# Wood-burning fireplace insert

## Who it is for
Households with an open masonry fireplace that burns much wood and gives little heat. They want a closed wood heater that slides into the existing fireplace. It has a glazed door, a fan that sends warm air into the room, and a surround that finishes the opening.

## Volume
- 2,000 a year

## Fit
- Fireplace opening: 800 mm wide, 620 mm high, 550 mm deep, with a level hearth
- The surround hides the opening and the gaps round the heater
- With the door latched, nothing stands more than 100 mm out from the fireplace face
- Takes and holds a 6 in flue liner, 152 mm outside
- Complete mass at most 215 kg

## Fire
- Burns split logs 450 mm long, laid across
- 8 kW into the room at a chimney draught of 15 Pa
- Meets the US federal emission limit for new wood heaters
- Clear view of the fire at least 450 x 240 mm; the glass stays clear in normal burning
- The burning rate is set with one hand and stays where it is set

## Door
- Opens at least 90 degrees
- The installer can hang it on the left or the right
- Latching takes no more than 100 N at the handle
- Fully open, it withstands a 100 N push at the handle
- The handle can be used with a bare hand during a fire

## Fan
- Runs from a 115 V household socket, with manual, off and automatic settings
- The fire burns safely without mains power
- The fan comes out from the front for cleaning, with hand tools and the heater in place

**Design reasoning**

**What the opening leaves me**

The masonry sets the outside, so I start there. I measure height from the hearth and depth from the back of the surround. The body comes to 720 mm over its levelling nuts, 594 high over the liner brackets and 500 deep. The opening is 800 x 620 x 550, so height is the tight direction.

That decides where the fan goes. Behind the firebox, a 68 mm fan housing would just fit the depth, but nobody could clean it without pulling the heater out. Under the firebox there are 85 mm between base and floor. A centrifugal fan with an upright 120 mm wheel would lift everything by at least 35 mm, to 629, which is too high. A tangential blower with a 60 mm rotor, 200 long, fits as it is. It draws room air in through the lower slot and blows it up the back of the firebox, over the top and out of the upper slot. This air never meets the smoke.

**Air for the fire**

The fire must burn without mains, so combustion air moves by chimney draught alone. At 70% efficiency and 4.2 kWh/kg, 8 kW takes 2.7 kg of wood an hour. At about 12 kg of air per kg of wood, that is 7.6 litres of air a second.

For clean burning I weigh a catalyst against hot secondary air. A catalyst needs a bypass and replacement in service, so I choose secondary air. A fixed port in the floor feeds a riser, a rear channel and two side channels, and the air leaves as 95 jets from four stainless tubes. The jets total 893 mm². A fibre baffle rests on the tubes and sends the smoke past them and round its front edge.

Primary air enters through a 110 x 34 port, about 3,720 mm². It runs along a duct behind the sill, up both front corners and down the glass through an 11 mm slot, to keep soot off the pane. A window of 2,265 mm² leads into each corner and another leads out.

A 60 x 34 port with 44 x 36 windows would, with the channels and jets, act like one opening of about 2,030 mm². By the orifice formula, 7.6 litres a second of cold air would need about 23 Pa there, and I have 15. That would leave about 6.4 kW; 8 kW takes about 2,550 mm². So the port is long, and it grows away from the damper's pivot, which leaves the lever's swing alone. Port, two pairs of windows and the slot act like 1 / √(1/3,720² + 2/4,530² + 1/5,700²) = about 2,230 mm², and the secondary side adds 580. Through these 2,810 mm² the fire needs about 12 Pa. The other 3 are for the bends and the lower slot, whose 13,900 mm² take about 0.5 Pa with the fan off. They don't cover the fan's pull. At half its rated 42 litres a second, fan and fire together would take about 7 Pa at that slot. That would leave the fire 8 Pa, or about 6.5 kW, less whatever air leaks in round the surround makes good.

The air control is a plate that swings under the primary port. Its lever passes through the lower surround to a maple knob. A 12 mm hole keeps 113 mm² open when it is shut. A spring on the pivot gives about 25 N/mm and is pressed 5.6 mm, so 140 N of clamping holds the setting by friction. The ends of the lever's slot are the stops.

**The firebox**

It is welded mild steel: 6 mm back and sides in one bent piece, 5 mm front and floor, 8 mm top. Firebricks 32 thick leave 532 mm between the side walls. The mouth is narrower at 514, and still passes a 450 log. The collar has a 153 bore for the 152 liner, and three brackets on the jacket top take the installer's liner screws.

**A heavy door that hangs either way**

A welded steel door would need its pane seat, rope groove and hinge pockets built up from pieces. One grey-iron casting gives all three, with a 7 mm face and hollow stiles. Its back is then machined flat.

A hinge pin outside the door's edge would fill the 16 mm gap to the surround and show. I put the pins inside the door, on gooseneck arms 15 mm thick that its rim swings into. I estimate 20 kg glazed, with the centre 328 mm from the pins. The hinges are 362 apart, so each takes 20 x 9.81 x 328 / 362 = 178 N sideways. At 100 degrees the rim lies flat on a slope on each arm. A 100 N push at the handle, 651 mm out, puts 65 Nm into the two stops. That alone is about 90 MPa in each arm's 12 mm neck. With the tight inner corner where the neck begins, and the door's weight, the peak stays under 250, against a yield of 355 for S355.

The latch is a lever with a roller. Pushing the grip down carries the roller round a hardened catch, which squeezes the 16 mm door rope to 13. Past the catch's nose the seat falls away at 10 degrees, so the rope's pressure holds the lever shut. Door and latch guide are alike top and bottom, lever and catch are flat and can be turned over, and both firebox sides have all the threads. That is what lets the door hang on either side.

**A surround that comes apart**

A single frame would have to come off over door, handle and air knob each time the fan needs cleaning. Four iron castings laid like a pinwheel let the bottom one come away alone. With two screws slackened it lifts 5 mm off its keyholes, and the ash lip leaves 6. Solid plates 23 thick would weigh about 41 kg together; shells with 6 mm walls weigh about 18. The difference is more than my whole mass margin.

**Keeping the electrics cool**

Cord, fuse and switch sit in a box in the left casting's outer edge. Heat-resistant leads run through the hollow castings to the blower. A bright stainless cover shields the motor, 8 mm below the firebox floor. With the fan off I estimate 140 °C at the motor, against its 180 °C class; this needs measuring. A thermal switch that closes at 43 °C gives the automatic setting.

The cover also guards the rotor. Slots 10 mm wide, and like gaps beside the bar at the cover's open end, would let a child's finger in. Here all are about 5, and the thinnest probe for a child's finger is 5.6. The 28 slots leave 7,900 mm² open, where sixteen wide ones would leave 8,900, so the airflow is to be measured.

**Making it at 2,000 a year**

- Most plate and sheet is laser cut and bent, with no forming tools to pay back. Holes stay clear of bends or are drilled afterwards.
- The air channels are sawn from one size of box tube, with ports milled in the flats of the walls.
- Door and surround are sand-cast with 1.5 degrees of draft. The door has 2 mm of stock in its glass seat and hinge pockets.
- Glass clips (20,000 a year) and liner brackets (6,000) justify a progressive die, so each has one bend.
- Grip and knob are routed maple.
- Bricks, baffle, ceramic glass, rope, blower, switches, hinge pins and screws are bought.

**Order of assembly**

The air tubes are locked between the side channels with a twist. Floor, riser, channels and tabs go into the firebox first, then front ducts, sill, deflector, front, top, collar and lip. The firebox is welded to the base, the jacket closes round it, and the whole is painted. Then come damper, blower, deflector lining, bricks and baffle. The glazed door follows with its hinges and latch, then the access panels and jacket top. The wired left casting and the rest of the surround hook on last.

**Check against the brief**

- Opening: met, 720 x 594 x 500.
- Surround: met. It overlaps the opening by 60 mm each side and 20 at the top. Beside the door, a 16 mm strip on each side would stay open to the fireplace behind, so the steel brackets behind the side castings reach inward to 2 mm from the door's edge. That much lets them pass the door and the ash lip when they are hooked on.
- Projection: met. The switch box's screw heads hold the surround 5 mm off the masonry, so the air knob reaches 93 mm in mid-travel and the latched handle 91.
- Liner: met, 153 bore and three brackets.
- Mass: met on a design mass of 194 kg, to be confirmed by weighing.
- Logs: met, 514 mm at the mouth.
- Output: not shown yet. With the fan off the sum above takes 12 of the 15 Pa, but it assumes 70% efficiency, and the bends are still to be worked out. With the fan running it gives about 6.5 kW, a miss, since fan and fire share the lower slot's air. That slot must grow before release, and the output then be tested both ways.
- Emissions and clear glass: to be tested.
- View: met, 505 wide and about 269 high between sill and deflector.
- Air control: one hand, met. The plate swings level, so friction has no weight to hold. Whether the spring keeps its force in the heat under the floor is to be tested, and it needs a more heat-resistant alloy if not.
- Door opening: met, 100 degrees. Either hand: met.
- Latching force: to be tested. A downward push at the grip's middle acts 80 to 103 mm from the pivot and the roller sits at 42, so 100 N gives 190 to 240 N along the roller's path, and more than that against the rope near the top of the nose.
- Push on the open door: the arms hold. The door's iron rim takes at least 1.9 kN at each stop (33 Nm over 17 mm), so it is to be tested, also under a hard fling.
- Bare-hand grip: to be tested.
- 115 V and three settings: met.
- No mains: the fire needs none; motor temperature is to be tested.
- Fan removal: met. Two wing nuts free the tray, and it slides out past the air lever.

Another weak spot I accept for now: tight access to the fuse nut. Heat at the rope glue stays open: it must be measured, and the silicone changed for a stove cement if it runs too hot.

One more I can't accept. Heat at the wire grommet and switch could bare live parts, so both must be measured along with the motor, and moved or replaced if they run above their rating. The model that follows has no such change yet, and the hot wiring holds up its release.

design.py (build123d, millimetres) builds the pieces and their assembly, and ends with product, the parts list, where each made piece names the folder of its shop programs. Its other words: bodies: what moves as one, the first standing still; joins: how the copies of a body hold; joints: a tree, each at 0 in the pose drawn; after: joints that move first; holds_by: the pair that keeps a setting, or hand, or load; stops: copies that meet at the end of a range; cables: drawn only; order: each copy with the way it comes from, and how far; show: about six seconds of the product at work; carries: the load of its use; yearly: how many are made in a year; spec: the ratings, loads, sizes and flows of such a product. Part 1 of 3:

FILE: design.py
"""Wood-burning fireplace insert: welded firebox, air jacket with blower, cast door and surround."""
from math import cos, radians, sin, tan

from build123d import *

# x = 0 on the middle, y = 0 at the back of the surround, z = 0 on the hearth.
SIDES = (-1, 1)
LEFT, RIGHT, FRONT, REAR, DOWN, UP = (-1, 0, 0), (1, 0, 0), (0, -1, 0), (0, 1, 0), (0, 0, -1), (0, 0, 1)
ON_Z = (Align.CENTER, Align.CENTER, Align.MIN)
UNDER_Z = (Align.CENTER, Align.CENTER, Align.MAX)

SHEET, LIGHT, MEDIUM, PLATE, BAR, HEAVY = 1.5, 3, 4, 5, 6, 8
M3, M4, M5, M6, M4_CLEAR, M5_CLEAR, M6_CLEAR, PILOT = 3, 4, 5, 6, 4.5, 5.5, 6.6, 3.2
WASHER_T, THRUST_T, LOCK_T, LUG_T = 1.6, 1.5, 0.5, 0.8
SHOULDER_D, SHOULDER_L, SHOULDER_THREAD, PIVOT_BORE = 8, 8, 11, 8.2

# Jacket
JACKET_X, HEIGHT, DEPTH, BASE_T = 342, 577, 500, 3
EAVE_Z, SIDE_Y, LINING_Y = HEIGHT - SHEET, 15, DEPTH - SHEET
FLANGE, REAR_FLANGE, BASE_FLANGE, PASSAGE_X = 22, 70, 26, 290
KNOCKOUT, KNOCKOUT_AT, KNOCKOUT_BRIDGE = (142, 46), (275, 53), 2
ADAPTER_HOLES = (158, 45)
KIT_HOLES = [(22 + 25.4 * i, 15) for i in range(6)]
LEVEL_NUT_AT = (JACKET_X + 9, 417, 6)  # for M12 square-head screws (DIN 479, 17 over the corners), fitted on site
TOP_SCREWS = [(s * 332, y) for s in SIDES for y in (78, 460)]
TOP_HOLES = [(x, y) for x in (255, 297) for y in (36, 87, 138)] + [(249, 155), (262, 256), (112, 358)]
ACCESS, PANEL = (96, 100, 492), (112, 72, 510)  # rear edge, bottom and top
PANEL_SCREWS = [(26, 84), (104, 160), (104, 415), (26, 501)]

# Flue: the collar takes a 6 in (152) liner
FLUE_Y, COLLAR_BORE, COLLAR_TOP, FLUE_D, COLLAR_PASS = DEPTH - 142, 153, 584, 142, 165
LEDGE_NOTCH = (12, 4)
LINER_ANGLES, LINER_R, LINER_SCREW_R = (-126, -90, -54), 81, 111
LINER_W, LINER_FOOT, LINER_H = 20, 41, 17

# Firebox
BOX_X, BOX_T, FRONT_Y, BACK_Y, FLOOR_Z, ROOF_Z = 304, 6, 3, 464, 88, 544
INNER_X, INNER_Y, OUTER_Y, HEARTH_Z = BOX_X - BOX_T, FRONT_Y + PLATE, BACK_Y + BOX_T, FLOOR_Z + PLATE
FRONT_X, MOUTH_X, SILL_Z, LINTEL_Z, LEG_X = 300, 257, 170, 453, 226
DUCT_X, DUCT_Y, SILL_Y = 259, 99, 93
DUCT_WINDOW = [(13, 70), (42, 70), (60, 52), (60, 18), (13, 18)]  # y, and distance from the duct's nearer end; stays behind the deflector's slant
NOSE_Y, NOSE_TOP, KNEE_Z, SLANT, SLANT_L, FELT_T = 68, 533, 490, 45, 72, 3
PROTECTOR_SCREWS, PROTECTOR_DOWN, PROTECTOR_SLOT, FELT_SPACER = (-180, 0, 180), 32, 8.5, 10
SECONDARY_PORT = (50, 20)
FENCE_GAP = 2  # under the jacket top, so that it seats on the jacket however the welded firebox turns out
CHANNEL_W, CHANNEL_H, CHANNEL_Z, CHANNEL_FRONT = 40, 80, 400, 120
CHANNEL_Y, CHANNEL_X, REAR_CHANNEL_X = BACK_Y - CHANNEL_W, INNER_X - CHANNEL_W / 2, INNER_X - BOX_T
RISER_L = CHANNEL_Z - CHANNEL_H / 2 - HEARTH_Z
FEED_PORT, FEED_X, RISER_PORT, PORT_R = (24, 50), 276, (60, 24), 6
TUBE_D, TUBE_L, TUBE_END, JET_SPAN = 22, 533, CHANNEL_W - INNER_X - 10, 480
TUBE_BORE = {-1: 22.5, 1: 23}  # the wider right seat lets a tube swing out
TUBE_PITCH, TUBE_FALL = 82, 3
TUBES = [(148 + TUBE_PITCH * i, 416 - TUBE_FALL * i) for i in range(4)]
JETS = [(30, 3.7), (30, 3.45), (20, 3.25), (15, 3.25)]
KEY_W, KEY_R, NOTCH_TWIST, NOTCH_R = 3, 8.5, 33, 1.25
NOTCH_ENTRY, NOTCH_END, WEDGE_ANGLE, WEDGE_NIP = (3, 8.5), -4, 7, 0.04
TAB_H, TAB_Z, SIDE_TAB_L, REAR_TAB_L, REAR_TAB_X = 56, 338, 250, 116, 149
BRICK_L, BRICK_W, BRICK_T, BRICK_PITCH = 229, 102, 32, 103
NARROW_BRICK, MIDDLE_BRICK, SIDE_WINDOW = 54, (114, 206), (50, 360)
BAFFLE, BAFFLE_TILT = (508, 318, 32), 2.1

# Ash lip
LIP_Y, LIP_Z = -43, 99

# Damper; the lever stands at LEVER_POSE, and angles count from straight ahead to the right
DAMPER_AT, LEVER_POSE, LEVER_OPEN, LEVER_SHUT = (87, 40), 20, -16, 32.5
PORT, PORT_REACH, BLADE, LEAST_AIR = (110, 34), 107, (130, 44), 12
AIR_LEVER_W, AIR_LEVER_Z, CRANK_R, TONGUE_W, TONGUE_L = 20, 61, 23, 14, 18
DAMPER_SHOULDER, SPRING_D, SPRING_WIRE, SPRING_COILS, SPRING_FREE = 25, 14, 2.2, 5, 25  # presses with 140 N
SPRING_L = DAMPER_SHOULDER - MEDIUM - WASHER_T
KNOB, KNOB_R, KNOB_SCREW, WOOD_ROUND, WOOD_CORNER = (29, 35, 15), 93, 11, 4, 5

# Surround: left, right, bottom and top of each casting
FACE_T, WALL, DRAFT, EDGE_R, CORE_R = 23, 6, 1.5, 5, 3
OUTER_X, JOINT_X, SEAM, FOOT_Z, CROWN_Z, PLINTH_Z, FRIEZE_Z = 460, 358, 3, 2, 640, 93, 517
LEFT_FACE = (-OUTER_X, -JOINT_X, FOOT_Z, FRIEZE_Z - SEAM)
RIGHT_FACE = (JOINT_X, OUTER_X, LIP_Z, CROWN_Z)
TOP_FACE = (-OUTER_X, JOINT_X - SEAM, FRIEZE_Z, CROWN_Z)
BOTTOM_FACE = (-JOINT_X + SEAM, OUTER_X, FOOT_Z, PLINTH_Z)
VENT_X, RECESS_X, RECESS_DEPTH, TOP_VENT, BOTTOM_VENT = 248, 428, 11, (553, 582), (19, 47)
TOP_RECESS, BOTTOM_RECESS = (-RECESS_X, 0), (0, RECESS_X)
LEVER_SLOT = (57.5, 140.5, AIR_LEVER_Z - KNOB[2] / 2 - 2, AIR_LEVER_Z + KNOB[2] / 2 + 2)  # passes over the knob
BADGE_AT, BADGE, BADGE_T, BADGE_RIM, BADGE_BOSS = (-299, 36), (78, 48), 4, 3, (7, 5.5)
BADGE_HOLE = BADGE_BOSS[0] + 0.2
BOSS_D, THREAD_L = 16, 12
SIDE_BOSS_X, SIDE_BOSS_Z, HOOK_X, HOOK_Z, HOOK_ARM = 385, (150, 460), 285, (64, 534), (-8, 20)
HANGER_X, HANGER_Z, HANGER_HOLES = 236, (34, 566), [(-36, 37), (-66, 37)]
KEYHOLE_D, KEYHOLE_LIFT = 10.5, 5
SIDE_BOSSES = {s: [(s * SIDE_BOSS_X, z) for z in SIDE_BOSS_Z] for s in SIDES}
BOTTOM_BOSSES, TOP_BOSSES = ([(s * (HANGER_X + dx), z + dz) for s in SIDES for dx, dz in HANGER_HOLES] for z in HANGER_Z)
FRONT_THREADS = [(s * x, z) for s in SIDES for x, heights in ((HOOK_X, HOOK_Z), (HANGER_X, HANGER_Z)) for z in heights]

# Door: its origin is the middle of its back face; top and bottom are alike, so that it can be turned over and hung on the left
DOOR, DOOR_T, DOOR_Y, DOOR_Z, WINDOW = (684, 398), 31, -5, 311, (505, 306)
GLASS, GLASS_T, GLASS_R, TAPE_T, TAPE_SQUEEZED, TAPE_LAP, FRAME_W = (522, 322), 5, 5, 3, 2.4, 7, 10
TAPED = [size + 2 * TAPE_T for size in GLASS]
REBATE, REBATE_DEPTH, REBATE_R = [size + 0.5 for size in TAPED], 15, GLASS_R + TAPE_T
ROPE_PATH, ROPE_R, ROPE_D, GROOVE_DEPTH = (576, 374), 45, 16, 5
CLIP_W, CLIP_L, CLIP_REACH, CLIP_OUT = 16, 20, 14, 7
CLIP_DROP = REBATE_DEPTH - GLASS_T - 2 * TAPE_SQUEEZED - SHEET
CLIPS = ([(x, s * (REBATE[1] / 2 + CLIP_OUT), -90 * s) for s in SIDES for x in (-200, 0, 200)]
         + [(s * (REBATE[0] / 2 + CLIP_OUT), z, 90 - 90 * s) for s in SIDES for z in (-100, 100)])
RIB, CLIP_PAD, DOOR_FACE, DOOR_STOCK = 22, 20, 7, 2  # the rib carries the rope; stock is left on what is machined

# Hinges
PIN_AT, PIN_D, PIN_L, PIN_BORE, DOOR_SWING = (328, -22), 8, 60, 8.1, 100
POCKET, POCKET_AT, POCKET_DEPTH, POCKET_R, LUG_H = (46, 20), (313.5, 181), 25, 2.5, 12
ARM_T, EYE_R, NECK_R = 15, 7, (23, 35)
ARM_RISE, LUG_RISE, RIM_FACE = POCKET_AT[1], POCKET_AT[1] - (POCKET[1] + LUG_H) / 2, POCKET_AT[0] + POCKET[0] / 2 - PIN_AT[0]
HINGE_PLATE, HINGE_Y, HINGE_RISE, HINGE_HOLES, TAKE_UP = (54, 64), 39, 164, [(-14, -6), (14, -6), (0, -22)], 2
HINGE_THREADS = [(HINGE_Y + y, DOOR_Z + s * (HINGE_RISE + z)) for s in SIDES for y, z in HINGE_HOLES]

# Handle and latch; places on the lever, grip and catch count from the lever's pivot
HANDLE_X, PIVOT_Y, HANDLE_LIFT, HEEL = -323, 3, 30, 32
SLOT_W, SLOT_L = 10, 66
GRIP, GRIP_BACK, GRIP_Z = (35, 17, 187), -72, -65.5
GRIP_RECESS, RECESS_Z, GRIP_RECESS_DEPTH = (62, 18), -53, 3
TANG_FRONT, TANG_END, MORTISE_ENDS = -85, -82, (-83, 3)
GRIP_SCREWS, CAP_D, CAP_L, CAP_BORE, GRIP_HOLE = [(-80, -21), (-80, -66)], 8, 4, 7, 26
ROLLER_AT, ROLLER_D, ROLLER_L = (42, 0), 16, 7.6
GUIDE_W, GUIDE_L, GUIDE_PITCH, GUIDE_NOTCH, SHIM_T = 12, 64, 44, 28, 1
GUIDE_FACE = HANDLE_X + (SHOULDER_L + THRUST_T) / 2
GUIDE_X = GUIDE_FACE + GUIDE_W / 2
CATCH_PAD, CATCH_HOLES = (57, 91, -22, 32), [(67, 21), (81, 5), (67, -11)]
SEAT_ANGLE, FINGER, DOOR_NIP = 10, (19, -9.5, 14), 0.1  # the finger's front, tip and root; degrees of door to pass its nose
CATCH_THREADS = [(PIVOT_Y + y, DOOR_Z + z) for y, z in CATCH_HOLES]

# Blower: it lies left of the air lever, and slides out past it
FAN_X, FAN_Y, FAN_Z, FAN_L, FAN_D, OUTLET_Y, OUTLET_H = -72, 320, 42, 200, 60, 361, 48
MOTOR, MOTOR_TABS = (40, 60, 56), (28, 8)
MOTOR_X, MOTOR_FRONT = FAN_X - FAN_L / 2 - 3 - MOTOR[0] / 2, FAN_Y - MOTOR[1] / 2
TRAY_LEFT, TRAY_RIGHT, TRAY_FRONT, TRAY_Z, TRAY_LIP, TRAY_EAR = MOTOR_X - MOTOR[0] / 2 - 6, FAN_X + FAN_L / 2 + 5, 20, BASE_T + SHEET, 15, 40
WING_STUDS = [(TRAY_LEFT - 22, 48), (TRAY_RIGHT + 22, 48)]
COVER_FRONT, COVER_REAR, COVER_Z, COVER_FOOT = 245, 380, 80, 21
FAN_STUDS, COVER_STUDS = ([(FAN_X + s * (FAN_L / 2 - 20), y) for s in SIDES] for y in (FAN_Y - 52, COVER_FRONT - 13))
GUARD_SLOTS, GUARD_W, GUARD_PITCH, GUARD_BAR = 28, 5, 7, 30  # keeps out a child's finger
SENSOR_AT, SENSOR_PITCH, SENSOR_D, GLAND_Z, GLAND_D = (MOTOR_X, 264), 24, 16, 22, 12

# Wiring: cord, fuse and switch are boxed in the left faceplate's outer edge, away from the fire
SWITCH_BOX, BOX_AXIS_Y, CORD_Z, CORD_D, BUSH_D = (-459, -404, 12, 152), -8.5, 26, 6.5, 12
SWITCH_X, SWITCH_Y, SWITCH_Z, SWITCH_CUTOUT = SWITCH_BOX[0], -10, 70, (7, 19.2)
SWITCH_BOSSES, BLOCK_AT, BLOCK_PITCH = [(-425, 48), (-425, 136)], (-431, 116), 24
FUSE_Z, FUSE_D, FUSE_L = 96, 12, 32
HARNESS_NOTCH = (-JOINT_X - 2 * WALL, -JOINT_X + SEAM + 2 * WALL, CORD_Z - 12, CORD_Z + 12)
HARNESS_X, GUIDE_Y, GUIDE_LOOP = -282, 75, (11, 4.5)
WIRE_GUIDE = (HARNESS_X + GUIDE_LOOP[0], GUIDE_Y)
TRAY_EARTH, BODY_EARTH, SWITCH_EARTH = (MOTOR_X, 270), (-262, 105), (-446, 48)
PLUG_AT = (-400, 170, 11)


def aim(point, direction):
    """The place of a fastener whose z axis points along direction."""
    return Plane(point, z_dir=direction).location


def patch(u0, u1, v0, v1, radius=0):
    """A rectangle between four edges."""
    with BuildSketch() as sketch:
        with Locations(((u0 + u1) / 2, (v0 + v1) / 2)):
            Rectangle(abs(u1 - u0), abs(v1 - v0))
        if radius:
            fillet(sketch.vertices(), radius)
    return sketch.sketch


def folded(corners, t, radii=None):
    """The section of a bent sheet: corners lie on its outer face, the metal on their left, inside radius t."""
    with BuildSketch() as section:
        with BuildLine():
            FilletPolyline(corners, radius=radii or 2 * t)
            offset(amount=t, side=Side.LEFT)
        make_face()
    return section.sketch


def pierce(plane, places, d, depth=DEPTH * 2):
    """Holes square to a plane in the piece that is being built, depth to each side."""
    with Locations([plane.location * Pos(*place[:2]) for place in places]):
        Cylinder(d / 2, 2 * depth, mode=Mode.SUBTRACT)


def flat_piece(plane, outline, t, holes=(), d=M6_CLEAR):
    with BuildPart() as piece:
        with BuildSketch(plane):
            add(outline)
        extrude(amount=t, dir=plane.z_dir)
        if holes:
            pierce(plane, holes, d)
    return piece.part


# ---------------------------------------------------------------- firebox
def make_wrapper():
    """Back and sides of the firebox; they run down to the base as its legs."""
    with BuildPart() as wrapper:
        with BuildSketch(Plane.XY.offset(BASE_T)):
            add(folded([(BOX_X, INNER_Y), (BOX_X, OUTER_Y), (-BOX_X, OUTER_Y), (-BOX_X, INNER_Y)], BOX_T))
        extrude(amount=ROOF_Z - BASE_T)
        with BuildSketch(Plane.YZ):  # way in for outside air
            add(patch(*SIDE_WINDOW, -20, FLOOR_Z - 12, 10))
        extrude(amount=BOX_X, both=True, mode=Mode.SUBTRACT)
        with Locations((FAN_X, BACK_Y, BASE_T)):  # way out for the blower's air
            Box(FAN_L + 12, 4 * BOX_T, OUTLET_H + 2, align=ON_Z, mode=Mode.SUBTRACT)
        pierce(Plane.YZ, HINGE_THREADS + CATCH_THREADS, M6)  # in both sides, for a door hung right or left
    return wrapper.part


def make_firebox_front():
    """Narrower than the wrapper, so that the corner welds lie in a step, clear of hinges and latch."""
    with BuildSketch() as outline:
        add(patch(-FRONT_X, FRONT_X, BASE_T, EAVE_Z))
        add(patch(-MOUTH_X, MOUTH_X, SILL_Z, LINTEL_Z, PLATE), mode=Mode.SUBTRACT)
        add(patch(-LEG_X, LEG_X, -20, FLOOR_Z, PLATE), mode=Mode.SUBTRACT)  # room air in, blower out
        add(patch(TRAY_LEFT - TRAY_EAR - 4, 0, -20, BASE_T + 8, PLATE), mode=Mode.SUBTRACT)  # passes the tray's left fork
        add(patch(-LEG_X, LEG_X, ROOF_Z + HEAVY, HEIGHT + 20, PLATE), mode=Mode.SUBTRACT)  # warm air out
        with Locations((HARNESS_X, CORD_Z)):
            Circle(BUSH_D / 2, mode=Mode.SUBTRACT)
    return flat_piece(Plane.XZ, outline.sketch, PLATE, FRONT_THREADS, M5)


def make_firebox_floor():
    with BuildPart() as floor:
        with BuildSketch() as outline:
            add(patch(-INNER_X, INNER_X, INNER_Y, BACK_Y))
            fillet(outline.vertices().group_by(Axis.Y)[-1], BOX_T)
            with Locations((DAMPER_AT[0] - PORT_REACH, DAMPER_AT[1])):
                RectangleRounded(*PORT, PLATE, mode=Mode.SUBTRACT)
            with Locations((0, BACK_Y - CHANNEL_W / 2)):
                RectangleRounded(*SECONDARY_PORT, PLATE, mode=Mode.SUBTRACT)
        extrude(amount=PLATE)
        pierce(Plane.XY, [DAMPER_AT], M6 + 0.2)
    return floor.part


def make_firebox_top():
    with BuildSketch() as outline:
        add(patch(-BOX_X, BOX_X, INNER_Y, OUTER_Y))
        fillet(outline.vertices().group_by(Axis.Y)[-1], 2 * BOX_T)
        with Locations((0, FLUE_Y)):
            Circle(FLUE_D / 2, mode=Mode.SUBTRACT)
            add(patch(-LEDGE_NOTCH[0] / 2, LEDGE_NOTCH[0] / 2, 0, FLUE_D / 2 + LEDGE_NOTCH[1], 2), mode=Mode.SUBTRACT)
    return flat_piece(Plane.XY, outline.sketch, HEAVY)


def make_air_fence():
    """Two stand on the top, so that the blower's air goes to the room and not back down the sides."""
    return flat_piece(Plane.YZ, patch(INNER_Y, OUTER_Y, 0, EAVE_Z - ROOF_Z - HEAVY - FENCE_GAP), LIGHT)


def make_collar():
    with BuildPart() as collar:
        with BuildSketch():
            Circle(COLLAR_BORE / 2 + MEDIUM)
            Circle(COLLAR_BORE / 2, mode=Mode.SUBTRACT)
        extrude(amount=COLLAR_TOP - ROOF_Z - HEAVY)
    return collar.part


def make_ash_lip():
    with BuildSketch() as outline:
        add(patch(-DOOR[0] / 2, DOOR[0] / 2, LIP_Y, FRONT_Y))
        fillet(outline.vertices().group_by(Axis.Y)[0], EDGE_R)
    return flat_piece(Plane.XY, outline.sketch, PLATE)


def make_front_duct():
    """Closes a front corner; one window opens to the sill duct, the other behind the deflector."""
    rise = (ROOF_Z - HEARTH_Z) / 2
    with BuildPart() as duct:
        with BuildSketch():
            add(folded([(INNER_X - DUCT_X, DUCT_Y), (0, DUCT_Y), (0, INNER_Y)], LIGHT))
        extrude(amount=rise, both=True)
        for s in SIDES:
            with BuildSketch(Plane.YZ) as window:
                Polygon(*[(y, s * (rise - inward)) for y, inward in DUCT_WINDOW][::s], align=None)
                fillet(window.vertices(), PLATE)
            extrude(amount=LIGHT, mode=Mode.SUBTRACT)
    return duct.part


def make_sill_duct():
    with BuildPart() as sill:
        with BuildSketch(Plane.YZ):
            add(folded([(SILL_Y, HEARTH_Z), (SILL_Y, SILL_Z), (INNER_Y, SILL_Z)], LIGHT))
        extrude(amount=DUCT_X, both=True)
        pierce(Plane.XZ, [(0, HEARTH_Z + BRICK_T + 12)], 8)  # pilot air for the coals
    return sill.part


def slant(length, out=0):
    """A point down the deflector's slanted face, out from it toward the fire."""
    knee_z = KNEE_Z - out * tan(radians(SLANT / 2))
    return NOSE_Y + out - length * sin(radians(SLANT)), knee_z - length * cos(radians(SLANT))


SLANT_FACE = Plane((0, *slant(PROTECTOR_DOWN)), x_dir=RIGHT, z_dir=(0, cos(radians(SLANT)), -sin(radians(SLANT))))
SLANT_SCREWS = [(x, 0) for x in PROTECTOR_SCREWS]


def make_deflector():
    """Turns the primary air down the glass."""
    with BuildPart() as deflector:
        with BuildSketch(Plane.YZ):
            add(folded([slant(SLANT_L), slant(0), (NOSE_Y, NOSE_TOP), (INNER_Y, NOSE_TOP)], PLATE))
        extrude(amount=DUCT_X, both=True)
        pierce(SLANT_FACE, SLANT_SCREWS, M5, 10)
    return deflector.part


def make_lining(out, t, hole):
    """A layer on the deflector: the ceramic felt, or the stainless protector over it."""
    with BuildPart() as lining:
        with BuildSketch(Plane.YZ):
            add(folded([slant(SLANT_L - 8, out), slant(0, out), (NOSE_Y + out, NOSE_TOP - 8)], t))
        extrude(amount=BAFFLE[0] / 2 - 4, both=True)
        with BuildSketch(SLANT_FACE):
            with Locations(SLANT_SCREWS):
                add(hole)
        extrude(amount=out, mode=Mode.SUBTRACT)
    return lining.part


def make_protector():
    """Its slots let it grow when hot."""
    return make_lining(FELT_T + SHEET, SHEET, SlotOverall(PROTECTOR_SLOT, M5_CLEAR))


def box_tube(plane, length):
    with BuildPart() as tube:
        with BuildSketch(plane):
            RectangleRounded(CHANNEL_W, CHANNEL_H, 2 * LIGHT)
            RectangleRounded(CHANNEL_W - 2 * LIGHT, CHANNEL_H - 2 * LIGHT, LIGHT, mode=Mode.SUBTRACT)
        extrude(amount=length)
    return tube.part


def make_riser():
    return box_tube(Plane.YZ, RISER_L)

def make_rear_channel():
    with BuildPart() as channel:
        add(box_tube(Plane.YZ.offset(-REAR_CHANNEL_X), 2 * REAR_CHANNEL_X))
        with BuildSketch(Plane.XZ):
            with Locations([(s * FEED_X, 0) for s in SIDES]):
                RectangleRounded(*FEED_PORT, PORT_R)
        extrude(amount=CHANNEL_W, mode=Mode.SUBTRACT)
        with BuildSketch():
            RectangleRounded(*RISER_PORT, PORT_R)
        extrude(amount=-CHANNEL_H, mode=Mode.SUBTRACT)
    return channel.part


TUBE_SEATS = [(y - CHANNEL_FRONT, z - CHANNEL_Z) for y, z in TUBES]


def tube_seat(side):
    with BuildSketch() as seat:
        Circle(TUBE_BORE[side] / 2)
        if side < 0:
            add(patch(-TUBE_D, -KEY_R, -KEY_W / 2, KEY_W / 2), mode=Mode.SUBTRACT)
            fillet(seat.vertices().group_by(Axis.X)[0], NOTCH_R)
    return seat.sketch


def make_side_channel(side):
    """Feeds the four air tubes; the seats on the left have keys."""
    with BuildPart() as channel:
        add(box_tube(Plane.XZ, CHANNEL_FRONT - CHANNEL_Y))
        with BuildSketch(Plane.YZ):
            with Locations(TUBE_SEATS):
                add(tube_seat(side))
        extrude(amount=-side * CHANNEL_W, mode=Mode.SUBTRACT)
    return channel.part

def make_channel_cap():
    with BuildSketch() as outline:
        RectangleRounded(CHANNEL_W - LIGHT, CHANNEL_H - LIGHT, 1.5 * LIGHT)
    return flat_piece(Plane.XZ, outline.sketch, LIGHT)


def make_brick_tab(length):
    with BuildSketch() as outline:
        add(patch(-length / 2, length / 2, 0, TAB_H))
        fillet(outline.vertices().group_by(Axis.Y)[0], 8)
    return flat_piece(Plane.XZ, outline.sketch, LIGHT)


def jet_places(count):
    return [(-TUBE_END + JET_SPAN * (i / (count - 1) - 0.5), 0) for i in range(count)]


def notch_legs():
    """The way in for the key, and the cross slot, which narrows until it wedges on the key with the jets level."""
    near, far = NOTCH_ENTRY
    flank = CHANNEL_W - INNER_X - TUBE_END
    wedge = [(flank - LIGHT + WEDGE_NIP - (y + KEY_W / 2) * tan(radians(WEDGE_ANGLE)), y) for y in (far, NOTCH_END)]
    with BuildSketch() as cross:
        Polygon((flank, NOTCH_END), (flank, far), *wedge, align=None)
        fillet(cross.vertices(), NOTCH_R)
    return patch(-4, flank, near, far, NOTCH_R), cross.sketch


def make_air_tube(count, jet_d):
    """A row of jets, and an L-shaped notch that is twisted tight on the left channel's key with pliers."""
    with BuildPart() as tube:
        with BuildSketch(Plane((0, 0, 0), DOWN, RIGHT)):
            Circle(TUBE_D / 2)
            Circle(TUBE_D / 2 - SHEET, mode=Mode.SUBTRACT)
        extrude(amount=TUBE_L)
        with BuildSketch():
            with Locations(jet_places(count)):
                Circle(jet_d / 2)
            add(notch_legs())
        extrude(amount=TUBE_D, mode=Mode.SUBTRACT)
    return tube.part


# ---------------------------------------------------------------- jacket
def make_jacket_base():
    x = JACKET_X - SHEET
    with BuildPart() as base:
        with BuildSketch(Plane.XZ):
            add(folded([(-x, BASE_FLANGE), (-x, 0), (x, 0), (x, BASE_FLANGE)], BASE_T))
        extrude(amount=LINING_Y - SHEET, dir=REAR)
        pierce(Plane.YZ, KIT_HOLES, PILOT)
        pierce(Plane.XY, WING_STUDS, M6)
        pierce(Plane.XY, [BODY_EARTH, WIRE_GUIDE], M4)
    return base.part


def make_jacket_side(side):
    """Its origin lies in its outer face."""
    length, high = KNOCKOUT
    with BuildPart() as panel:
        with BuildSketch(Plane.XZ.offset(-SIDE_Y)):
            add(folded([(0, 0), (0, EAVE_Z), (-FLANGE, EAVE_Z)], SHEET))
        extrude(amount=DEPTH - 2 * SHEET - SIDE_Y, dir=REAR)
        with BuildSketch():
            add(folded([(0, SIDE_Y), (0, DEPTH), (-REAR_FLANGE, DEPTH)], SHEET))
        extrude(amount=EAVE_Z - 2 * SHEET, dir=UP)
        with BuildSketch(Plane.YZ):
            add(patch(0, *ACCESS, LIGHT))
            with Locations(KNOCKOUT_AT):  # the knock-out for outside air hangs on its four corners
                with GridLocations(0, high, 1, 2):
                    Rectangle(length - 2 * KNOCKOUT_BRIDGE, SHEET)
                with GridLocations(length, 0, 2, 1):
                    Rectangle(SHEET, high - 2 * KNOCKOUT_BRIDGE)
                with GridLocations(*ADAPTER_HOLES, 2, 2):
                    Circle(PILOT / 2)
        extrude(amount=-SHEET, mode=Mode.SUBTRACT)
        pierce(Plane.YZ, KIT_HOLES + PANEL_SCREWS, PILOT)
        pierce(Plane.XY, [(x - JACKET_X, y) for x, y in TOP_SCREWS if x > 0], PILOT)
        if side < 0:
            mirror(about=Plane.YZ, mode=Mode.REPLACE)
    return panel.part


def make_jacket_back():
    """Its flanges keep the blower's air behind the firebox"""
    y = OUTER_Y + 1
    with BuildPart() as back:
        with BuildSketch(Plane.XY.offset(BASE_T)):
            add(folded([(PASSAGE_X, y), (PASSAGE_X, LINING_Y), (-PASSAGE_X, LINING_Y), (-PASSAGE_X, y)], SHEET))
        extrude(amount=EAVE_Z - BASE_T, dir=UP)
    return back.part


LINER_SCREWS = [(LINER_SCREW_R * cos(radians(a)), FLUE_Y + LINER_SCREW_R * sin(radians(a))) for a in LINER_ANGLES]


def make_jacket_top():
    with BuildPart() as top:
        with BuildSketch():
            add(patch(-JACKET_X, JACKET_X, FRONT_Y, DEPTH, SHEET))
        extrude(amount=SHEET)
        pierce(Plane.XY, [(0, FLUE_Y)], COLLAR_PASS)
        pierce(Plane.XY, TOP_SCREWS, 4.8)
        pierce(Plane.XY, LINER_SCREWS + [(s * x, y) for x, y in TOP_HOLES for s in SIDES], PILOT)
    return top.part


def make_access_panel():
    """Covers the screws of the hinges and of the catch"""
    return flat_piece(Plane.YZ, patch(SIDE_Y, *PANEL, LIGHT), SHEET, PANEL_SCREWS, 4.8)


def make_liner_bracket():
    with BuildPart() as bracket:
        with BuildSketch(Plane.XZ):
            add(folded([(0, LINER_H), (0, 0), (LINER_FOOT, 0)], SHEET))
        extrude(amount=LINER_W / 2, both=True)
        pierce(Plane.XY, [(LINER_SCREW_R - LINER_R, 0)], 4.8)
        pierce(Plane.YZ, [(0, LINER_H - 6)], M4_CLEAR)
    return bracket.part


# ---------------------------------------------------------------- surround
def drafted(edges, depth, radius, plane=Plane.XZ):
    """A block with draft and round edges, standing on a plane: a casting's body, or the sand that hollows it."""
    with BuildPart() as block:
        with BuildSketch(plane):
            add(patch(*edges, radius + 1))
        extrude(amount=depth, taper=DRAFT)
        fillet(block.faces().sort_by(Axis(plane.origin, plane.z_dir))[-1].edges(), radius)
    return block.part


def opening(edges, depth, radius, taper=-DRAFT):
    """The sand that forms a hole in a casting; it widens toward the front unless a core makes it."""
    with BuildPart() as sand:
        with BuildSketch(Plane.XZ):
            add(patch(*edges, radius))
        extrude(amount=depth, taper=taper)
    return sand.part


def faceplate(edges, hollows, bosses):
    """An iron shell, open at the back, with bosses for its brackets."""
    floor = FACE_T - WALL
    with BuildPart() as casting:
        add(drafted(edges, FACE_T, EDGE_R))
        add([drafted(hollow, floor, CORE_R) for hollow in hollows], mode=Mode.SUBTRACT)
        with BuildSketch(Plane.XZ):
            with Locations(bosses):
                Circle(BOSS_D / 2)
        extrude(amount=floor, taper=-DRAFT)
        roots = casting.edges().filter_by(GeomType.CIRCLE).filter_by_position(Axis.Y, -floor - 0.01, -floor + 0.01)
        fillet([edge for edge in roots if edge.radius > BOSS_D / 2], CORE_R)
    return casting.part


def inside(edges, by=WALL):
    return [edge + by * way for edge, way in zip(edges, (1, -1, 1, -1))]


def vented(shell, vent, recess):
    """Cuts the long air slot, which runs on at one end as a blind recess."""
    grow = FACE_T * tan(radians(DRAFT))
    with BuildPart() as casting:
        add(shell)
        add(opening((-VENT_X, VENT_X, *vent), FACE_T, CORE_R + 1), mode=Mode.SUBTRACT)
        add(drafted((*recess, -vent[1] - grow, -vent[0] + grow), RECESS_DEPTH, CORE_R, Plane((0, -FACE_T, 0), RIGHT, REAR)), mode=Mode.SUBTRACT)
        fillet(casting.faces().sort_by(Axis.Y)[0].inner_wires()[0].edges(), CORE_R)
    return casting.part


def harness_notch():
    """Leads the blower's wires from the hollow of the left faceplate into that of the bottom one"""
    return drafted(HARNESS_NOTCH, FACE_T - WALL - CORE_R, CORE_R)


def make_left_faceplate():
    with BuildPart() as casting:
        add(faceplate(LEFT_FACE, [inside(LEFT_FACE)], SIDE_BOSSES[-1] + SWITCH_BOSSES))
        with BuildSketch(Plane.XZ):  # notch for the switch box
            add(patch(-OUTER_X - WALL, -OUTER_X + 2 * WALL, SWITCH_BOX[2] - 2, SWITCH_BOX[3] + 2))
        extrude(amount=FACE_T - WALL, taper=DRAFT, mode=Mode.SUBTRACT)
        add(harness_notch(), mode=Mode.SUBTRACT)
        pierce(Plane.XZ, SIDE_BOSSES[-1], M6, THREAD_L + 3)
        pierce(Plane.XZ, SWITCH_BOSSES, M4, THREAD_L + 3)
    return casting.part


def make_right_faceplate():
    with BuildPart() as casting:
        add(faceplate(RIGHT_FACE, [inside(RIGHT_FACE)], SIDE_BOSSES[1]))
        pierce(Plane.XZ, SIDE_BOSSES[1], M6, THREAD_L + 3)
    return casting.part


def make_top_faceplate():
    left, right, bottom, top = inside(TOP_FACE)
    hollows = [(left, right, TOP_VENT[1] + WALL, top), (left, right, bottom, TOP_VENT[0] - WALL),
               (VENT_X + WALL, right, *TOP_VENT), (left, -RECESS_X - WALL, *TOP_VENT)]
    with BuildPart() as casting:
        add(vented(faceplate(TOP_FACE, hollows, TOP_BOSSES), TOP_VENT, TOP_RECESS))
        add(drafted((-RECESS_X, -VENT_X - WALL, *TOP_VENT), FACE_T - RECESS_DEPTH - WALL, CORE_R), mode=Mode.SUBTRACT)
        pierce(Plane.XZ, TOP_BOSSES, M6, THREAD_L + 3)
    return casting.part


def make_bottom_faceplate():
    left, right, bottom, top = inside(BOTTOM_FACE)
    hollows = [(left, right, BOTTOM_VENT[1] + WALL, top), (left, -VENT_X - WALL, bottom, BOTTOM_VENT[1]),
               (RECESS_X + WALL, right, bottom, BOTTOM_VENT[1])]
    with BuildPart() as casting:
        add(vented(faceplate(BOTTOM_FACE, hollows, BOTTOM_BOSSES), BOTTOM_VENT, BOTTOM_RECESS))
        add(drafted((VENT_X + WALL, RECESS_X, bottom, BOTTOM_VENT[1]), FACE_T - RECESS_DEPTH - WALL, CORE_R), mode=Mode.SUBTRACT)
        add([opening(LEVER_SLOT, FACE_T, 2, DRAFT), harness_notch()], mode=Mode.SUBTRACT)
        pierce(Plane.XZ, BOTTOM_BOSSES, M6, THREAD_L + 3)
        pierce(Plane.XZ, [BADGE_AT], BADGE_HOLE)
    return casting.part


def make_side_bracket():
    """Hooks a side faceplate on two screws in the firebox front, and closes the gap beside the door"""
    under, over = HOOK_ARM
    with BuildSketch() as outline:
        add(patch(JACKET_X + 2, SIDE_BOSS_X + 15, HOOK_Z[0] + under, HOOK_Z[1] + over))
        for z in HOOK_Z:
            add(patch(HOOK_X - 15, SIDE_BOSS_X, z + under, z + over))
        fillet(outline.vertices(), PLATE)
        for z in HOOK_Z:
            SlotCenterPoint((HOOK_X, z - 10), (HOOK_X, z), M5_CLEAR, mode=Mode.SUBTRACT)
    return flat_piece(Plane.XZ, outline.sketch, LIGHT, SIDE_BOSSES[1])


def make_hanger():
    """Its open keyhole hooks the top or bottom faceplate on a screw, which is then tightened through the air slot"""
    (near, rise), (far, _) = HANGER_HOLES
    with BuildSketch() as outline:
        Polygon((-12, -11), (12, -11), (12, rise + 11), (far - 12, rise + 11), (far - 12, rise - 11), (near, rise - 11), align=None)
        fillet(outline.vertices(), PLATE)
        Circle(M5_CLEAR / 2, mode=Mode.SUBTRACT)
        SlotCenterPoint((0, -20), (0, -KEYHOLE_LIFT), KEYHOLE_D, mode=Mode.SUBTRACT)
    return flat_piece(Plane.XZ, outline.sketch, LIGHT, HANGER_HOLES)


def oval(width, height):
    """An oval of four arcs."""
    tip, a, b = height / 3, width / 2, height / 2
    flank = ((a - tip) ** 2 + b ** 2 - tip ** 2) / (2 * (b - tip))
    with BuildSketch() as sketch:
        with Locations((0, b - flank)):
            Circle(flank)
        with Locations((0, flank - b)):
            Circle(flank, mode=Mode.INTERSECT)
        fillet(sketch.vertices(), tip)
    return sketch.sketch


def make_badge():
    """A plain oval with a raised rim."""
    with BuildPart() as badge:
        with BuildSketch():
            add(oval(*BADGE))
        extrude(amount=BADGE_T)
        with BuildSketch(Plane.XY.offset(BADGE_T)):
            add(oval(*BADGE))
            offset(amount=-BADGE_RIM)
        extrude(amount=-0.5, mode=Mode.SUBTRACT)
        Cylinder(BADGE_BOSS[0] / 2, BADGE_BOSS[1], align=UNDER_Z)
        pierce(Plane.XY.offset(-BADGE_BOSS[1]), [(0, 0)], M4, 6)
    return badge.part


# ---------------------------------------------------------------- door
def rope(y):
    with BuildPart() as ring:
        with BuildSketch(Plane.XZ.offset(-y), mode=Mode.PRIVATE) as loop:
            RectangleRounded(*ROPE_PATH, ROPE_R)
        with BuildSketch(Plane.YZ):
            with Locations((y, ROPE_PATH[1] / 2)):
                Circle(ROPE_D / 2)
        sweep(path=loop.sketch.wire())
    return ring.part


def centred(size):
    return -size[0] / 2, size[0] / 2, -size[1] / 2, size[1] / 2


def hinge_pocket(side):
    (width, high), (x, z) = POCKET, POCKET_AT
    return x - width / 2, x + width / 2, side * z - high / 2, side * z + high / 2


GUIDE_BOLTS = [(GUIDE_X, s * GUIDE_PITCH / 2) for s in SIDES]
PIN_SCREWS, PIN_DEPTH = [(PIN_AT[0], s * LUG_RISE) for s in SIDES], DOOR_Y - PIN_AT[1]


def make_door_outside():
    with BuildPart() as frame:
        add(drafted(centred(DOOR), DOOR_T, EDGE_R))
        add(opening(centred(WINDOW), DOOR_T, CORE_R), mode=Mode.SUBTRACT)
        fillet(frame.faces().sort_by(Axis.Y)[0].inner_wires()[0].edges(), EDGE_R)
    return frame.part


def make_glass_bay():
    """The sand that hollows the door inside its rope rib, and leaves a pad for each clip"""
    with BuildPart() as sand:
        with BuildSketch(Plane.XZ) as outline:
            RectangleRounded(*(size - RIB for size in ROPE_PATH), ROPE_R - RIB / 2)
            with Locations([Pos(x, z) * Rot(0, 0, -a) for x, z, a in CLIPS]):
                Rectangle(2 * (CLIP_OUT + DOOR_STOCK), CLIP_PAD, mode=Mode.SUBTRACT)
            fillet([corner for x, z, _ in CLIPS for corner in outline.vertices().sort_by_distance((x, z, 0))[:4]], CORE_R + 1)
        extrude(amount=REBATE_DEPTH - DOOR_STOCK, taper=DRAFT)
        fillet(sand.faces().sort_by(Axis.Y)[0].edges(), CORE_R)
    return sand.part


def make_door_casting():
    """A ribbed shell: hollow stiles with lugs for the hinge pins and a pad for the latch, and the rope's groove"""
    left, right, bottom, top = inside(centred(DOOR))
    rib, pad, lug = (ROPE_PATH[0] + RIB) / 2, GUIDE_L / 2 + 4, LUG_RISE - LUG_H / 2
    hollows = [(rib, right, -lug, lug), (left, -rib, pad, top), (left, -rib, bottom, -pad), (left, GUIDE_FACE - 1, -2 * pad, 2 * pad)]
    with BuildPart() as casting:
        add(make_door_outside())
        add([make_glass_bay(), rope(ROPE_D / 2 - GROOVE_DEPTH)], mode=Mode.SUBTRACT)
        add([drafted(hollow, DOOR_T - DOOR_FACE, CORE_R) for hollow in hollows], mode=Mode.SUBTRACT)
        add([drafted(inside(hinge_pocket(s), DOOR_STOCK), POCKET_DEPTH - DOOR_STOCK, CORE_R) for s in SIDES], mode=Mode.SUBTRACT)
    return casting.part


def make_door():
    """Its back is faced; the glass seat, the hinge pockets and the lever's slot are cut from that face."""
    with BuildPart() as door:
        add(make_door_casting())
        with BuildSketch(Plane.XZ):
            RectangleRounded(*REBATE, REBATE_R)
        extrude(amount=REBATE_DEPTH, mode=Mode.SUBTRACT)
        with BuildSketch(Plane.XZ):
            add([patch(*hinge_pocket(s), POCKET_R) for s in SIDES])
        extrude(amount=POCKET_DEPTH, mode=Mode.SUBTRACT)
        with BuildSketch(Plane.XZ):
            with Locations((HANDLE_X, 0)):
                SlotOverall(SLOT_L, SLOT_W, rotation=90)
        extrude(amount=DOOR_T, mode=Mode.SUBTRACT)
        pierce(Plane.XZ, CLIPS, M4, THREAD_L + 3)
        pierce(Plane.XZ, GUIDE_BOLTS, M6, THREAD_L + 6)
        pierce(Plane.XY, [(PIN_AT[0], -PIN_DEPTH)], PIN_BORE)
        pierce(Plane.XZ, PIN_SCREWS, M5, PIN_DEPTH)
    return door.part


def make_glass():
    return flat_piece(Plane.XZ, patch(*centred(GLASS), GLASS_R), GLASS_T)


def make_glass_tape():
    with BuildPart() as tape:
        with BuildSketch(Plane.XZ.offset(-TAPE_T)):
            RectangleRounded(*TAPED, REBATE_R)
            Rectangle(*(size - 2 * TAPE_LAP for size in GLASS), mode=Mode.SUBTRACT)
        extrude(amount=GLASS_T + 2 * TAPE_T)
        add(make_glass(), mode=Mode.SUBTRACT)
    return tape.part


def make_glass_frame():
    """Two of these angles lie on the tape, mitred to each other between the clips' pads"""
    (x, z), gap = (size / 2 for size in TAPED), 0.2
    with BuildSketch() as outline:
        Polygon((x, z), (gap - x, z), (gap + FRAME_W - x, z - FRAME_W), (x - FRAME_W, z - FRAME_W), (x - FRAME_W, gap + FRAME_W - z), (x, gap - z), align=None)
        RectangleRounded(*TAPED, REBATE_R, mode=Mode.INTERSECT)
    return flat_piece(Plane.XZ, outline.sketch, SHEET)


def make_glass_clip():
    """Its origin is under its screw"""
    with BuildPart() as clip:
        with BuildSketch():
            add(folded([(CLIP_L - CLIP_REACH, SHEET), (-CLIP_REACH, SHEET), (-CLIP_REACH, -CLIP_DROP)], SHEET))
        extrude(amount=CLIP_W / 2, both=True)
        pierce(Plane.XZ, [(0, 0)], M4_CLEAR)
    return clip.part


def make_hinge_arm():
    """A gooseneck that the door's rim swings into; fully open, the rim lies flat on the slope behind the eye"""
    root, tail = BOX_X + BAR - PIN_AT[0], HINGE_Y + 22 - PIN_AT[1]
    inner, outer = NECK_R
    with BuildSketch() as reach:
        add(patch(-(inner + outer) / 2, 0, -EYE_R, EYE_R))
        add(Rot(0, 0, DOOR_SWING) * patch(RIM_FACE, outer, 0, outer), mode=Mode.SUBTRACT)
    with BuildSketch() as outline:
        Circle(outer)
        add(patch(-outer, 0, -EYE_R, outer), mode=Mode.INTERSECT)
        Polygon((root, EYE_R), (4, EYE_R), (4, 40), (root + 10, tail), (root, tail), align=None)
        Circle(inner, mode=Mode.SUBTRACT)
        Circle(EYE_R)
        add(reach.sketch)
        fillet(outline.vertices().sort_by_distance((-inner, EYE_R, 0))[0], LIGHT)
    return flat_piece(Plane.XY.offset(-ARM_T / 2), outline.sketch, ARM_T, [(0, 0)], PIVOT_BORE)


def make_hinge_plate():
    """Its slots set the rope's squeeze on the hinge side; a spanner reaches the screws past the open door"""
    with BuildSketch() as outline:
        RectangleRounded(*HINGE_PLATE, PLATE)
        with Locations(HINGE_HOLES):
            SlotCenterToCenter(2 * TAKE_UP, M6_CLEAR, mode=Mode.SUBTRACT)
    return flat_piece(Plane.YZ, outline.sketch, BAR)

def make_handle_lever():
    """Its heel stops in the door's slot when the roller has passed the catch's nose."""
    tail, face = ROLLER_AT[0] + 10, DOOR_Y - DOOR_T - PIVOT_Y
    with BuildPart() as lever:
        with BuildSketch(Plane.YZ) as outline:
            Polygon((TANG_FRONT, TANG_END), (GRIP_BACK - 1, TANG_END), (GRIP_BACK - 1, -34), (face - 6, -25), (face - 2, -HEEL),
                    (face + 10, -HEEL), (0, -14), (tail, -9), (tail, 11), (face, 11), (TANG_FRONT, -2), align=None)
            fillet(outline.vertices(), LIGHT)
        extrude(amount=BAR / 2, both=True)
        pierce(Plane.YZ, [(0, 0)], PIVOT_BORE)
        pierce(Plane.YZ, [ROLLER_AT], M6)
        pierce(Plane.YZ, GRIP_SCREWS, M4)
    return lever.part

def make_grip():
    """Its origin is the middle of its back."""
    width, thick, length = GRIP
    with BuildPart() as grip:
        with BuildSketch(Plane.XZ):
            RectangleRounded(width, length, WOOD_CORNER)
        extrude(amount=thick)
        fillet([edge for face in grip.faces().filter_by(Axis.Y) for edge in face.edges()], WOOD_ROUND)
        with BuildSketch(Plane.XZ.offset(thick)):
            with Locations((0, RECESS_Z)):
                SlotOverall(*GRIP_RECESS, rotation=90)
        extrude(amount=-GRIP_RECESS_DEPTH, mode=Mode.SUBTRACT)
        with BuildSketch(Plane.XZ):
            SlotCenterPoint((0, sum(MORTISE_ENDS) / 2 - GRIP_Z), (0, MORTISE_ENDS[1] - GRIP_Z), BAR + 0.2)
        extrude(amount=GRIP_BACK - TANG_FRONT, mode=Mode.SUBTRACT)
        screws = [(y - GRIP_BACK, z - GRIP_Z) for y, z in GRIP_SCREWS]
        pierce(Plane.YZ.offset(-width / 2), screws, M4_CLEAR, GRIP_HOLE)
        pierce(Plane.YZ.offset(-width / 2), screws, CAP_D, CAP_BORE)
    return grip.part


def make_grip_cap():
    """Hides a screw in the grip's left side"""
    with BuildPart() as cap:
        Cylinder((CAP_D - 0.1) / 2, CAP_L, align=ON_Z)
    return cap.part


def guide_layer(t):
    """Notched for the pivot's lock nut"""
    with BuildSketch() as outline:
        Rectangle(GUIDE_W, GUIDE_L)
        add(patch(0, GUIDE_W, -GUIDE_NOTCH / 2, GUIDE_NOTCH / 2), mode=Mode.SUBTRACT)
    return flat_piece(Plane.XZ.offset(-t / 2), outline.sketch, t, [(0, z) for _, z in GUIDE_BOLTS])


def make_latch_guide():
    with BuildPart() as guide:
        add(guide_layer(GUIDE_W))
        pierce(Plane.YZ, [(0, 0)], M6)
    return guide.part


def make_latch_spacer():
    """Taken out to tighten a worn rope"""
    return guide_layer(SHIM_T)


def make_roller():
    with BuildPart() as roller:
        Cylinder(ROLLER_D / 2, ROLLER_L, align=ON_Z)
        chamfer(roller.edges().filter_by(GeomType.CIRCLE), 0.5)
        Hole(4.05)
    return roller.part


def make_catch():
    """The roller rounds the finger's nose onto a seat that falls away, so the rope presses the lever on its stop"""
    front, rear, bottom, top = CATCH_PAD
    face, tip, root = FINGER
    seat, lean = ROLLER_AT[0] - ROLLER_D / 2 / cos(radians(SEAT_ANGLE)), tan(radians(SEAT_ANGLE))
    with BuildSketch() as outline:
        Polygon((face, tip), (seat - lean * tip, tip), (seat - lean * root, root), (front, root), (front, bottom), (rear, bottom),
                (rear, top), (face + 12, top), (face, top - 12), align=None)
        fillet(outline.vertices(), PLATE)
    return flat_piece(Plane.YZ, outline.sketch, BAR, CATCH_HOLES)


def make_catch_spacer():
    return flat_piece(Plane.YZ, patch(*CATCH_PAD, LIGHT), HEAVY, CATCH_HOLES, 7)


# ---------------------------------------------------------------- air control
def make_damper():
    """Blade and cranked lever in one; its origin is the pivot, on the sliding face."""
    drop, tip = AIR_LEVER_Z + MEDIUM / 2 - FLOOR_Z, KNOB_R + TONGUE_L
    with BuildPart() as damper:
        with BuildSketch(Plane.YZ):
            add(folded([(0, 0), (-CRANK_R, 0), (-CRANK_R, drop), (-tip, drop)], MEDIUM, [2 * MEDIUM, MEDIUM]))
        extrude(amount=AIR_LEVER_W / 2, both=True)
        with BuildSketch(Plane.XY.rotated((0, 0, -LEVER_SHUT))):
            SlotCenterPoint((-PORT_REACH / 2, 0), (0, 0), 26)
            with Locations((-PORT_REACH, 0)):
                RectangleRounded(*BLADE, MEDIUM)
                Circle(LEAST_AIR / 2, mode=Mode.SUBTRACT)
        extrude(amount=-MEDIUM)
        with BuildSketch():  # shoulders for the knob
            for s in SIDES:
                add(patch(s * TONGUE_W / 2, s * AIR_LEVER_W, -tip, -KNOB_R))
        extrude(amount=drop - MEDIUM, mode=Mode.SUBTRACT)
        pierce(Plane.XY, [(0, 0)], PIVOT_BORE)
        pierce(Plane.XY, [(0, -KNOB_R - KNOB_SCREW)], M4)
    return damper.part


def make_damper_spring():
    return make_ring(SPRING_D, SPRING_D - 2 * SPRING_WIRE, SPRING_L)


def make_knob():
    """Its origin is the mouth of its mortise."""
    width, length, high = KNOB
    with BuildPart() as knob:
        with BuildSketch():
            add(patch(-width / 2, width / 2, -length, 0, WOOD_CORNER))
        extrude(amount=high / 2, both=True)
        fillet([edge for face in knob.faces().filter_by(Axis.Z) for edge in face.edges()], WOOD_ROUND)
        with BuildSketch(Plane.XZ):
            SlotCenterToCenter(TONGUE_W, MEDIUM + 0.2)
        extrude(amount=TONGUE_L + 1, mode=Mode.SUBTRACT)
        with Locations(aim((0, -KNOB_SCREW, -high / 2), DOWN)):
            CounterSinkHole(M4_CLEAR / 2, 4.5, 11, counter_sink_angle=90)
    return knob.part


# ---------------------------------------------------------------- blower
SENSOR_SCREWS = [(SENSOR_AT[0] + s * SENSOR_PITCH / 2, SENSOR_AT[1]) for s in SIDES]
BLOCK_STUDS = [(BLOCK_AT[0] + s * BLOCK_PITCH / 2, BLOCK_AT[1]) for s in SIDES]


def make_blower_tray():
    """Pushed in by its lip until its flared forks lie under the loosened wing nuts, just inside the opening."""
    y = WING_STUDS[0][1]
    with BuildPart() as tray:
        with BuildSketch(Plane.YZ.offset(TRAY_LEFT)):
            add(folded([(TRAY_FRONT, TRAY_LIP), (TRAY_FRONT, 0), (y - 18, 0)], SHEET))
        extrude(amount=TRAY_RIGHT - TRAY_LEFT, dir=RIGHT)
        with BuildSketch():
            add(patch(TRAY_LEFT - TRAY_EAR, TRAY_RIGHT + TRAY_EAR, y - 18, y + 22, PLATE))
            add(patch(TRAY_LEFT, TRAY_RIGHT, y, OUTLET_Y))
            with Locations(WING_STUDS):
                SlotCenterPoint((0, 10), (0, 0), 7, mode=Mode.SUBTRACT)
                Polygon((0, 4), (12, 26), (-12, 26), align=None, mode=Mode.SUBTRACT)
        extrude(amount=SHEET)
        pierce(Plane.XY, [*FAN_STUDS, *COVER_STUDS, TRAY_EARTH], M4)
    return tray.part


def make_blower_cover():
    """A bright heat shield, an air gap under the firebox floor; it boxes in motor and terminals, and its slots guard the rotor."""
    foot, left, right = TRAY_Z + SHEET, TRAY_LEFT + 2 * SHEET, TRAY_RIGHT - 2 * SHEET
    with BuildPart() as cover:
        with BuildSketch(Plane.YZ.offset(left)):
            add(folded([(COVER_REAR, COVER_Z), (COVER_FRONT, COVER_Z), (COVER_FRONT, foot), (COVER_FRONT - COVER_FOOT, foot)], SHEET, [2 * SHEET, SHEET]))
        extrude(amount=right - left, dir=RIGHT)
        with BuildSketch(Plane.XZ.offset(-COVER_REAR)):
            add(folded([(MOTOR_X, COVER_Z), (TRAY_LEFT, COVER_Z), (TRAY_LEFT, TRAY_Z)], SHEET))
        extrude(amount=COVER_REAR - COVER_FRONT - 3 * SHEET, dir=FRONT)
        with BuildSketch(Plane.XZ.offset(-COVER_FRONT - GUARD_W - SHEET)):  # a bar across the open end
            add(folded([(TRAY_RIGHT, TRAY_Z), (TRAY_RIGHT, COVER_Z), (right - SHEET, COVER_Z)], SHEET))
        extrude(amount=GUARD_BAR, dir=REAR)
        with BuildSketch(Plane.XZ.offset(-COVER_FRONT)):
            with Locations((FAN_X, (TRAY_Z + COVER_Z) / 2)), GridLocations(GUARD_PITCH, 0, GUARD_SLOTS, 1):
                SlotOverall(COVER_Z - TRAY_Z - 18, GUARD_W, rotation=90)
            with Locations((MOTOR_X, GLAND_Z)):
                Circle(GLAND_D / 2 + 0.2)
        extrude(amount=-SHEET, mode=Mode.SUBTRACT)
        pierce(Plane.XY, COVER_STUDS, M4_CLEAR)
        pierce(Plane.XY, [SENSOR_AT], SENSOR_D + 0.5)
        pierce(Plane.XY, SENSOR_SCREWS, M3)
    return cover.part


def make_blower_duct():
    x = FAN_L / 2 + 4
    with BuildPart() as duct:
        with BuildSketch(Plane.XZ):
            add(folded([(x, 0), (x, OUTLET_H), (-x, OUTLET_H), (-x, 0)], SHEET))
        extrude(amount=OUTER_Y - OUTLET_Y - 1, dir=REAR)
    return duct.part


def make_switch_bracket():
    """A pan that the left faceplate closes: the junction box for cord, fuse and switch."""
    left, right, bottom, top = SWITCH_BOX
    rim, bend = WALL + 0.5 - FACE_T, 2 * SHEET
    with BuildPart() as box:
        with BuildSketch(Plane.XY.offset(bottom + bend)):
            add(folded([(right, rim), (right, SHEET), (left, SHEET), (left, rim)], SHEET))
        extrude(amount=top - bottom - 2 * bend, dir=UP)
        with BuildSketch(Plane.YZ.offset(left + bend)):
            add(folded([(rim, bottom), (SHEET, bottom), (SHEET, top), (rim, top)], SHEET))
        extrude(amount=right - left - 2 * bend, dir=RIGHT)
        with Locations((SWITCH_X, SWITCH_Y, SWITCH_Z)):
            Box(2 * bend, *SWITCH_CUTOUT, mode=Mode.SUBTRACT)
        pierce(Plane.YZ, [(BOX_AXIS_Y, CORD_Z)], BUSH_D)
        pierce(Plane.YZ.offset(left), [(BOX_AXIS_Y, FUSE_Z)], FUSE_D + 0.2, bend)
        pierce(Plane.XZ, SWITCH_BOSSES, M4_CLEAR)
        pierce(Plane.XZ, [SWITCH_EARTH, *BLOCK_STUDS], M4)
    return box.part


# ---------------------------------------------------------------- bought parts
def make_block(*size):
    with BuildPart() as block:
        Box(*size, align=ON_Z)
    return block.part


def make_ring(outside, bore, high):
    with BuildPart() as ring:
        Cylinder(outside / 2, high, align=ON_Z)
        if bore:
            Hole(bore / 2)
    return ring.part


def make_screw(d, length, head_d, head_h):
    with BuildPart() as screw:
        Cylinder(head_d / 2, head_h, align=ON_Z)
        fillet(screw.edges().sort_by(Axis.Z)[-1], 0.7 * head_h)
        Cylinder(d / 2, length, align=UNDER_Z)
    return screw.part


def make_nut(d, across, high):
    with BuildPart() as nut:
        with BuildSketch():
            RegularPolygon(across / 2, 6, major_radius=False)
            Circle(d / 2, mode=Mode.SUBTRACT)
        extrude(amount=high)
    return nut.part


def make_bolt(d, length, across, high):
    with BuildPart() as bolt:
        with BuildSketch():
            RegularPolygon(across / 2, 6, major_radius=False)
        extrude(amount=high)
        Cylinder(d / 2, length, align=UNDER_Z)
    return bolt.part


def turned(*profile):
    """A round part from its (radius, z) outline."""
    with BuildPart() as part:
        with BuildSketch(Plane.XZ):
            Polygon(*profile, align=None)
        revolve(axis=Axis.Z)
    return part.part
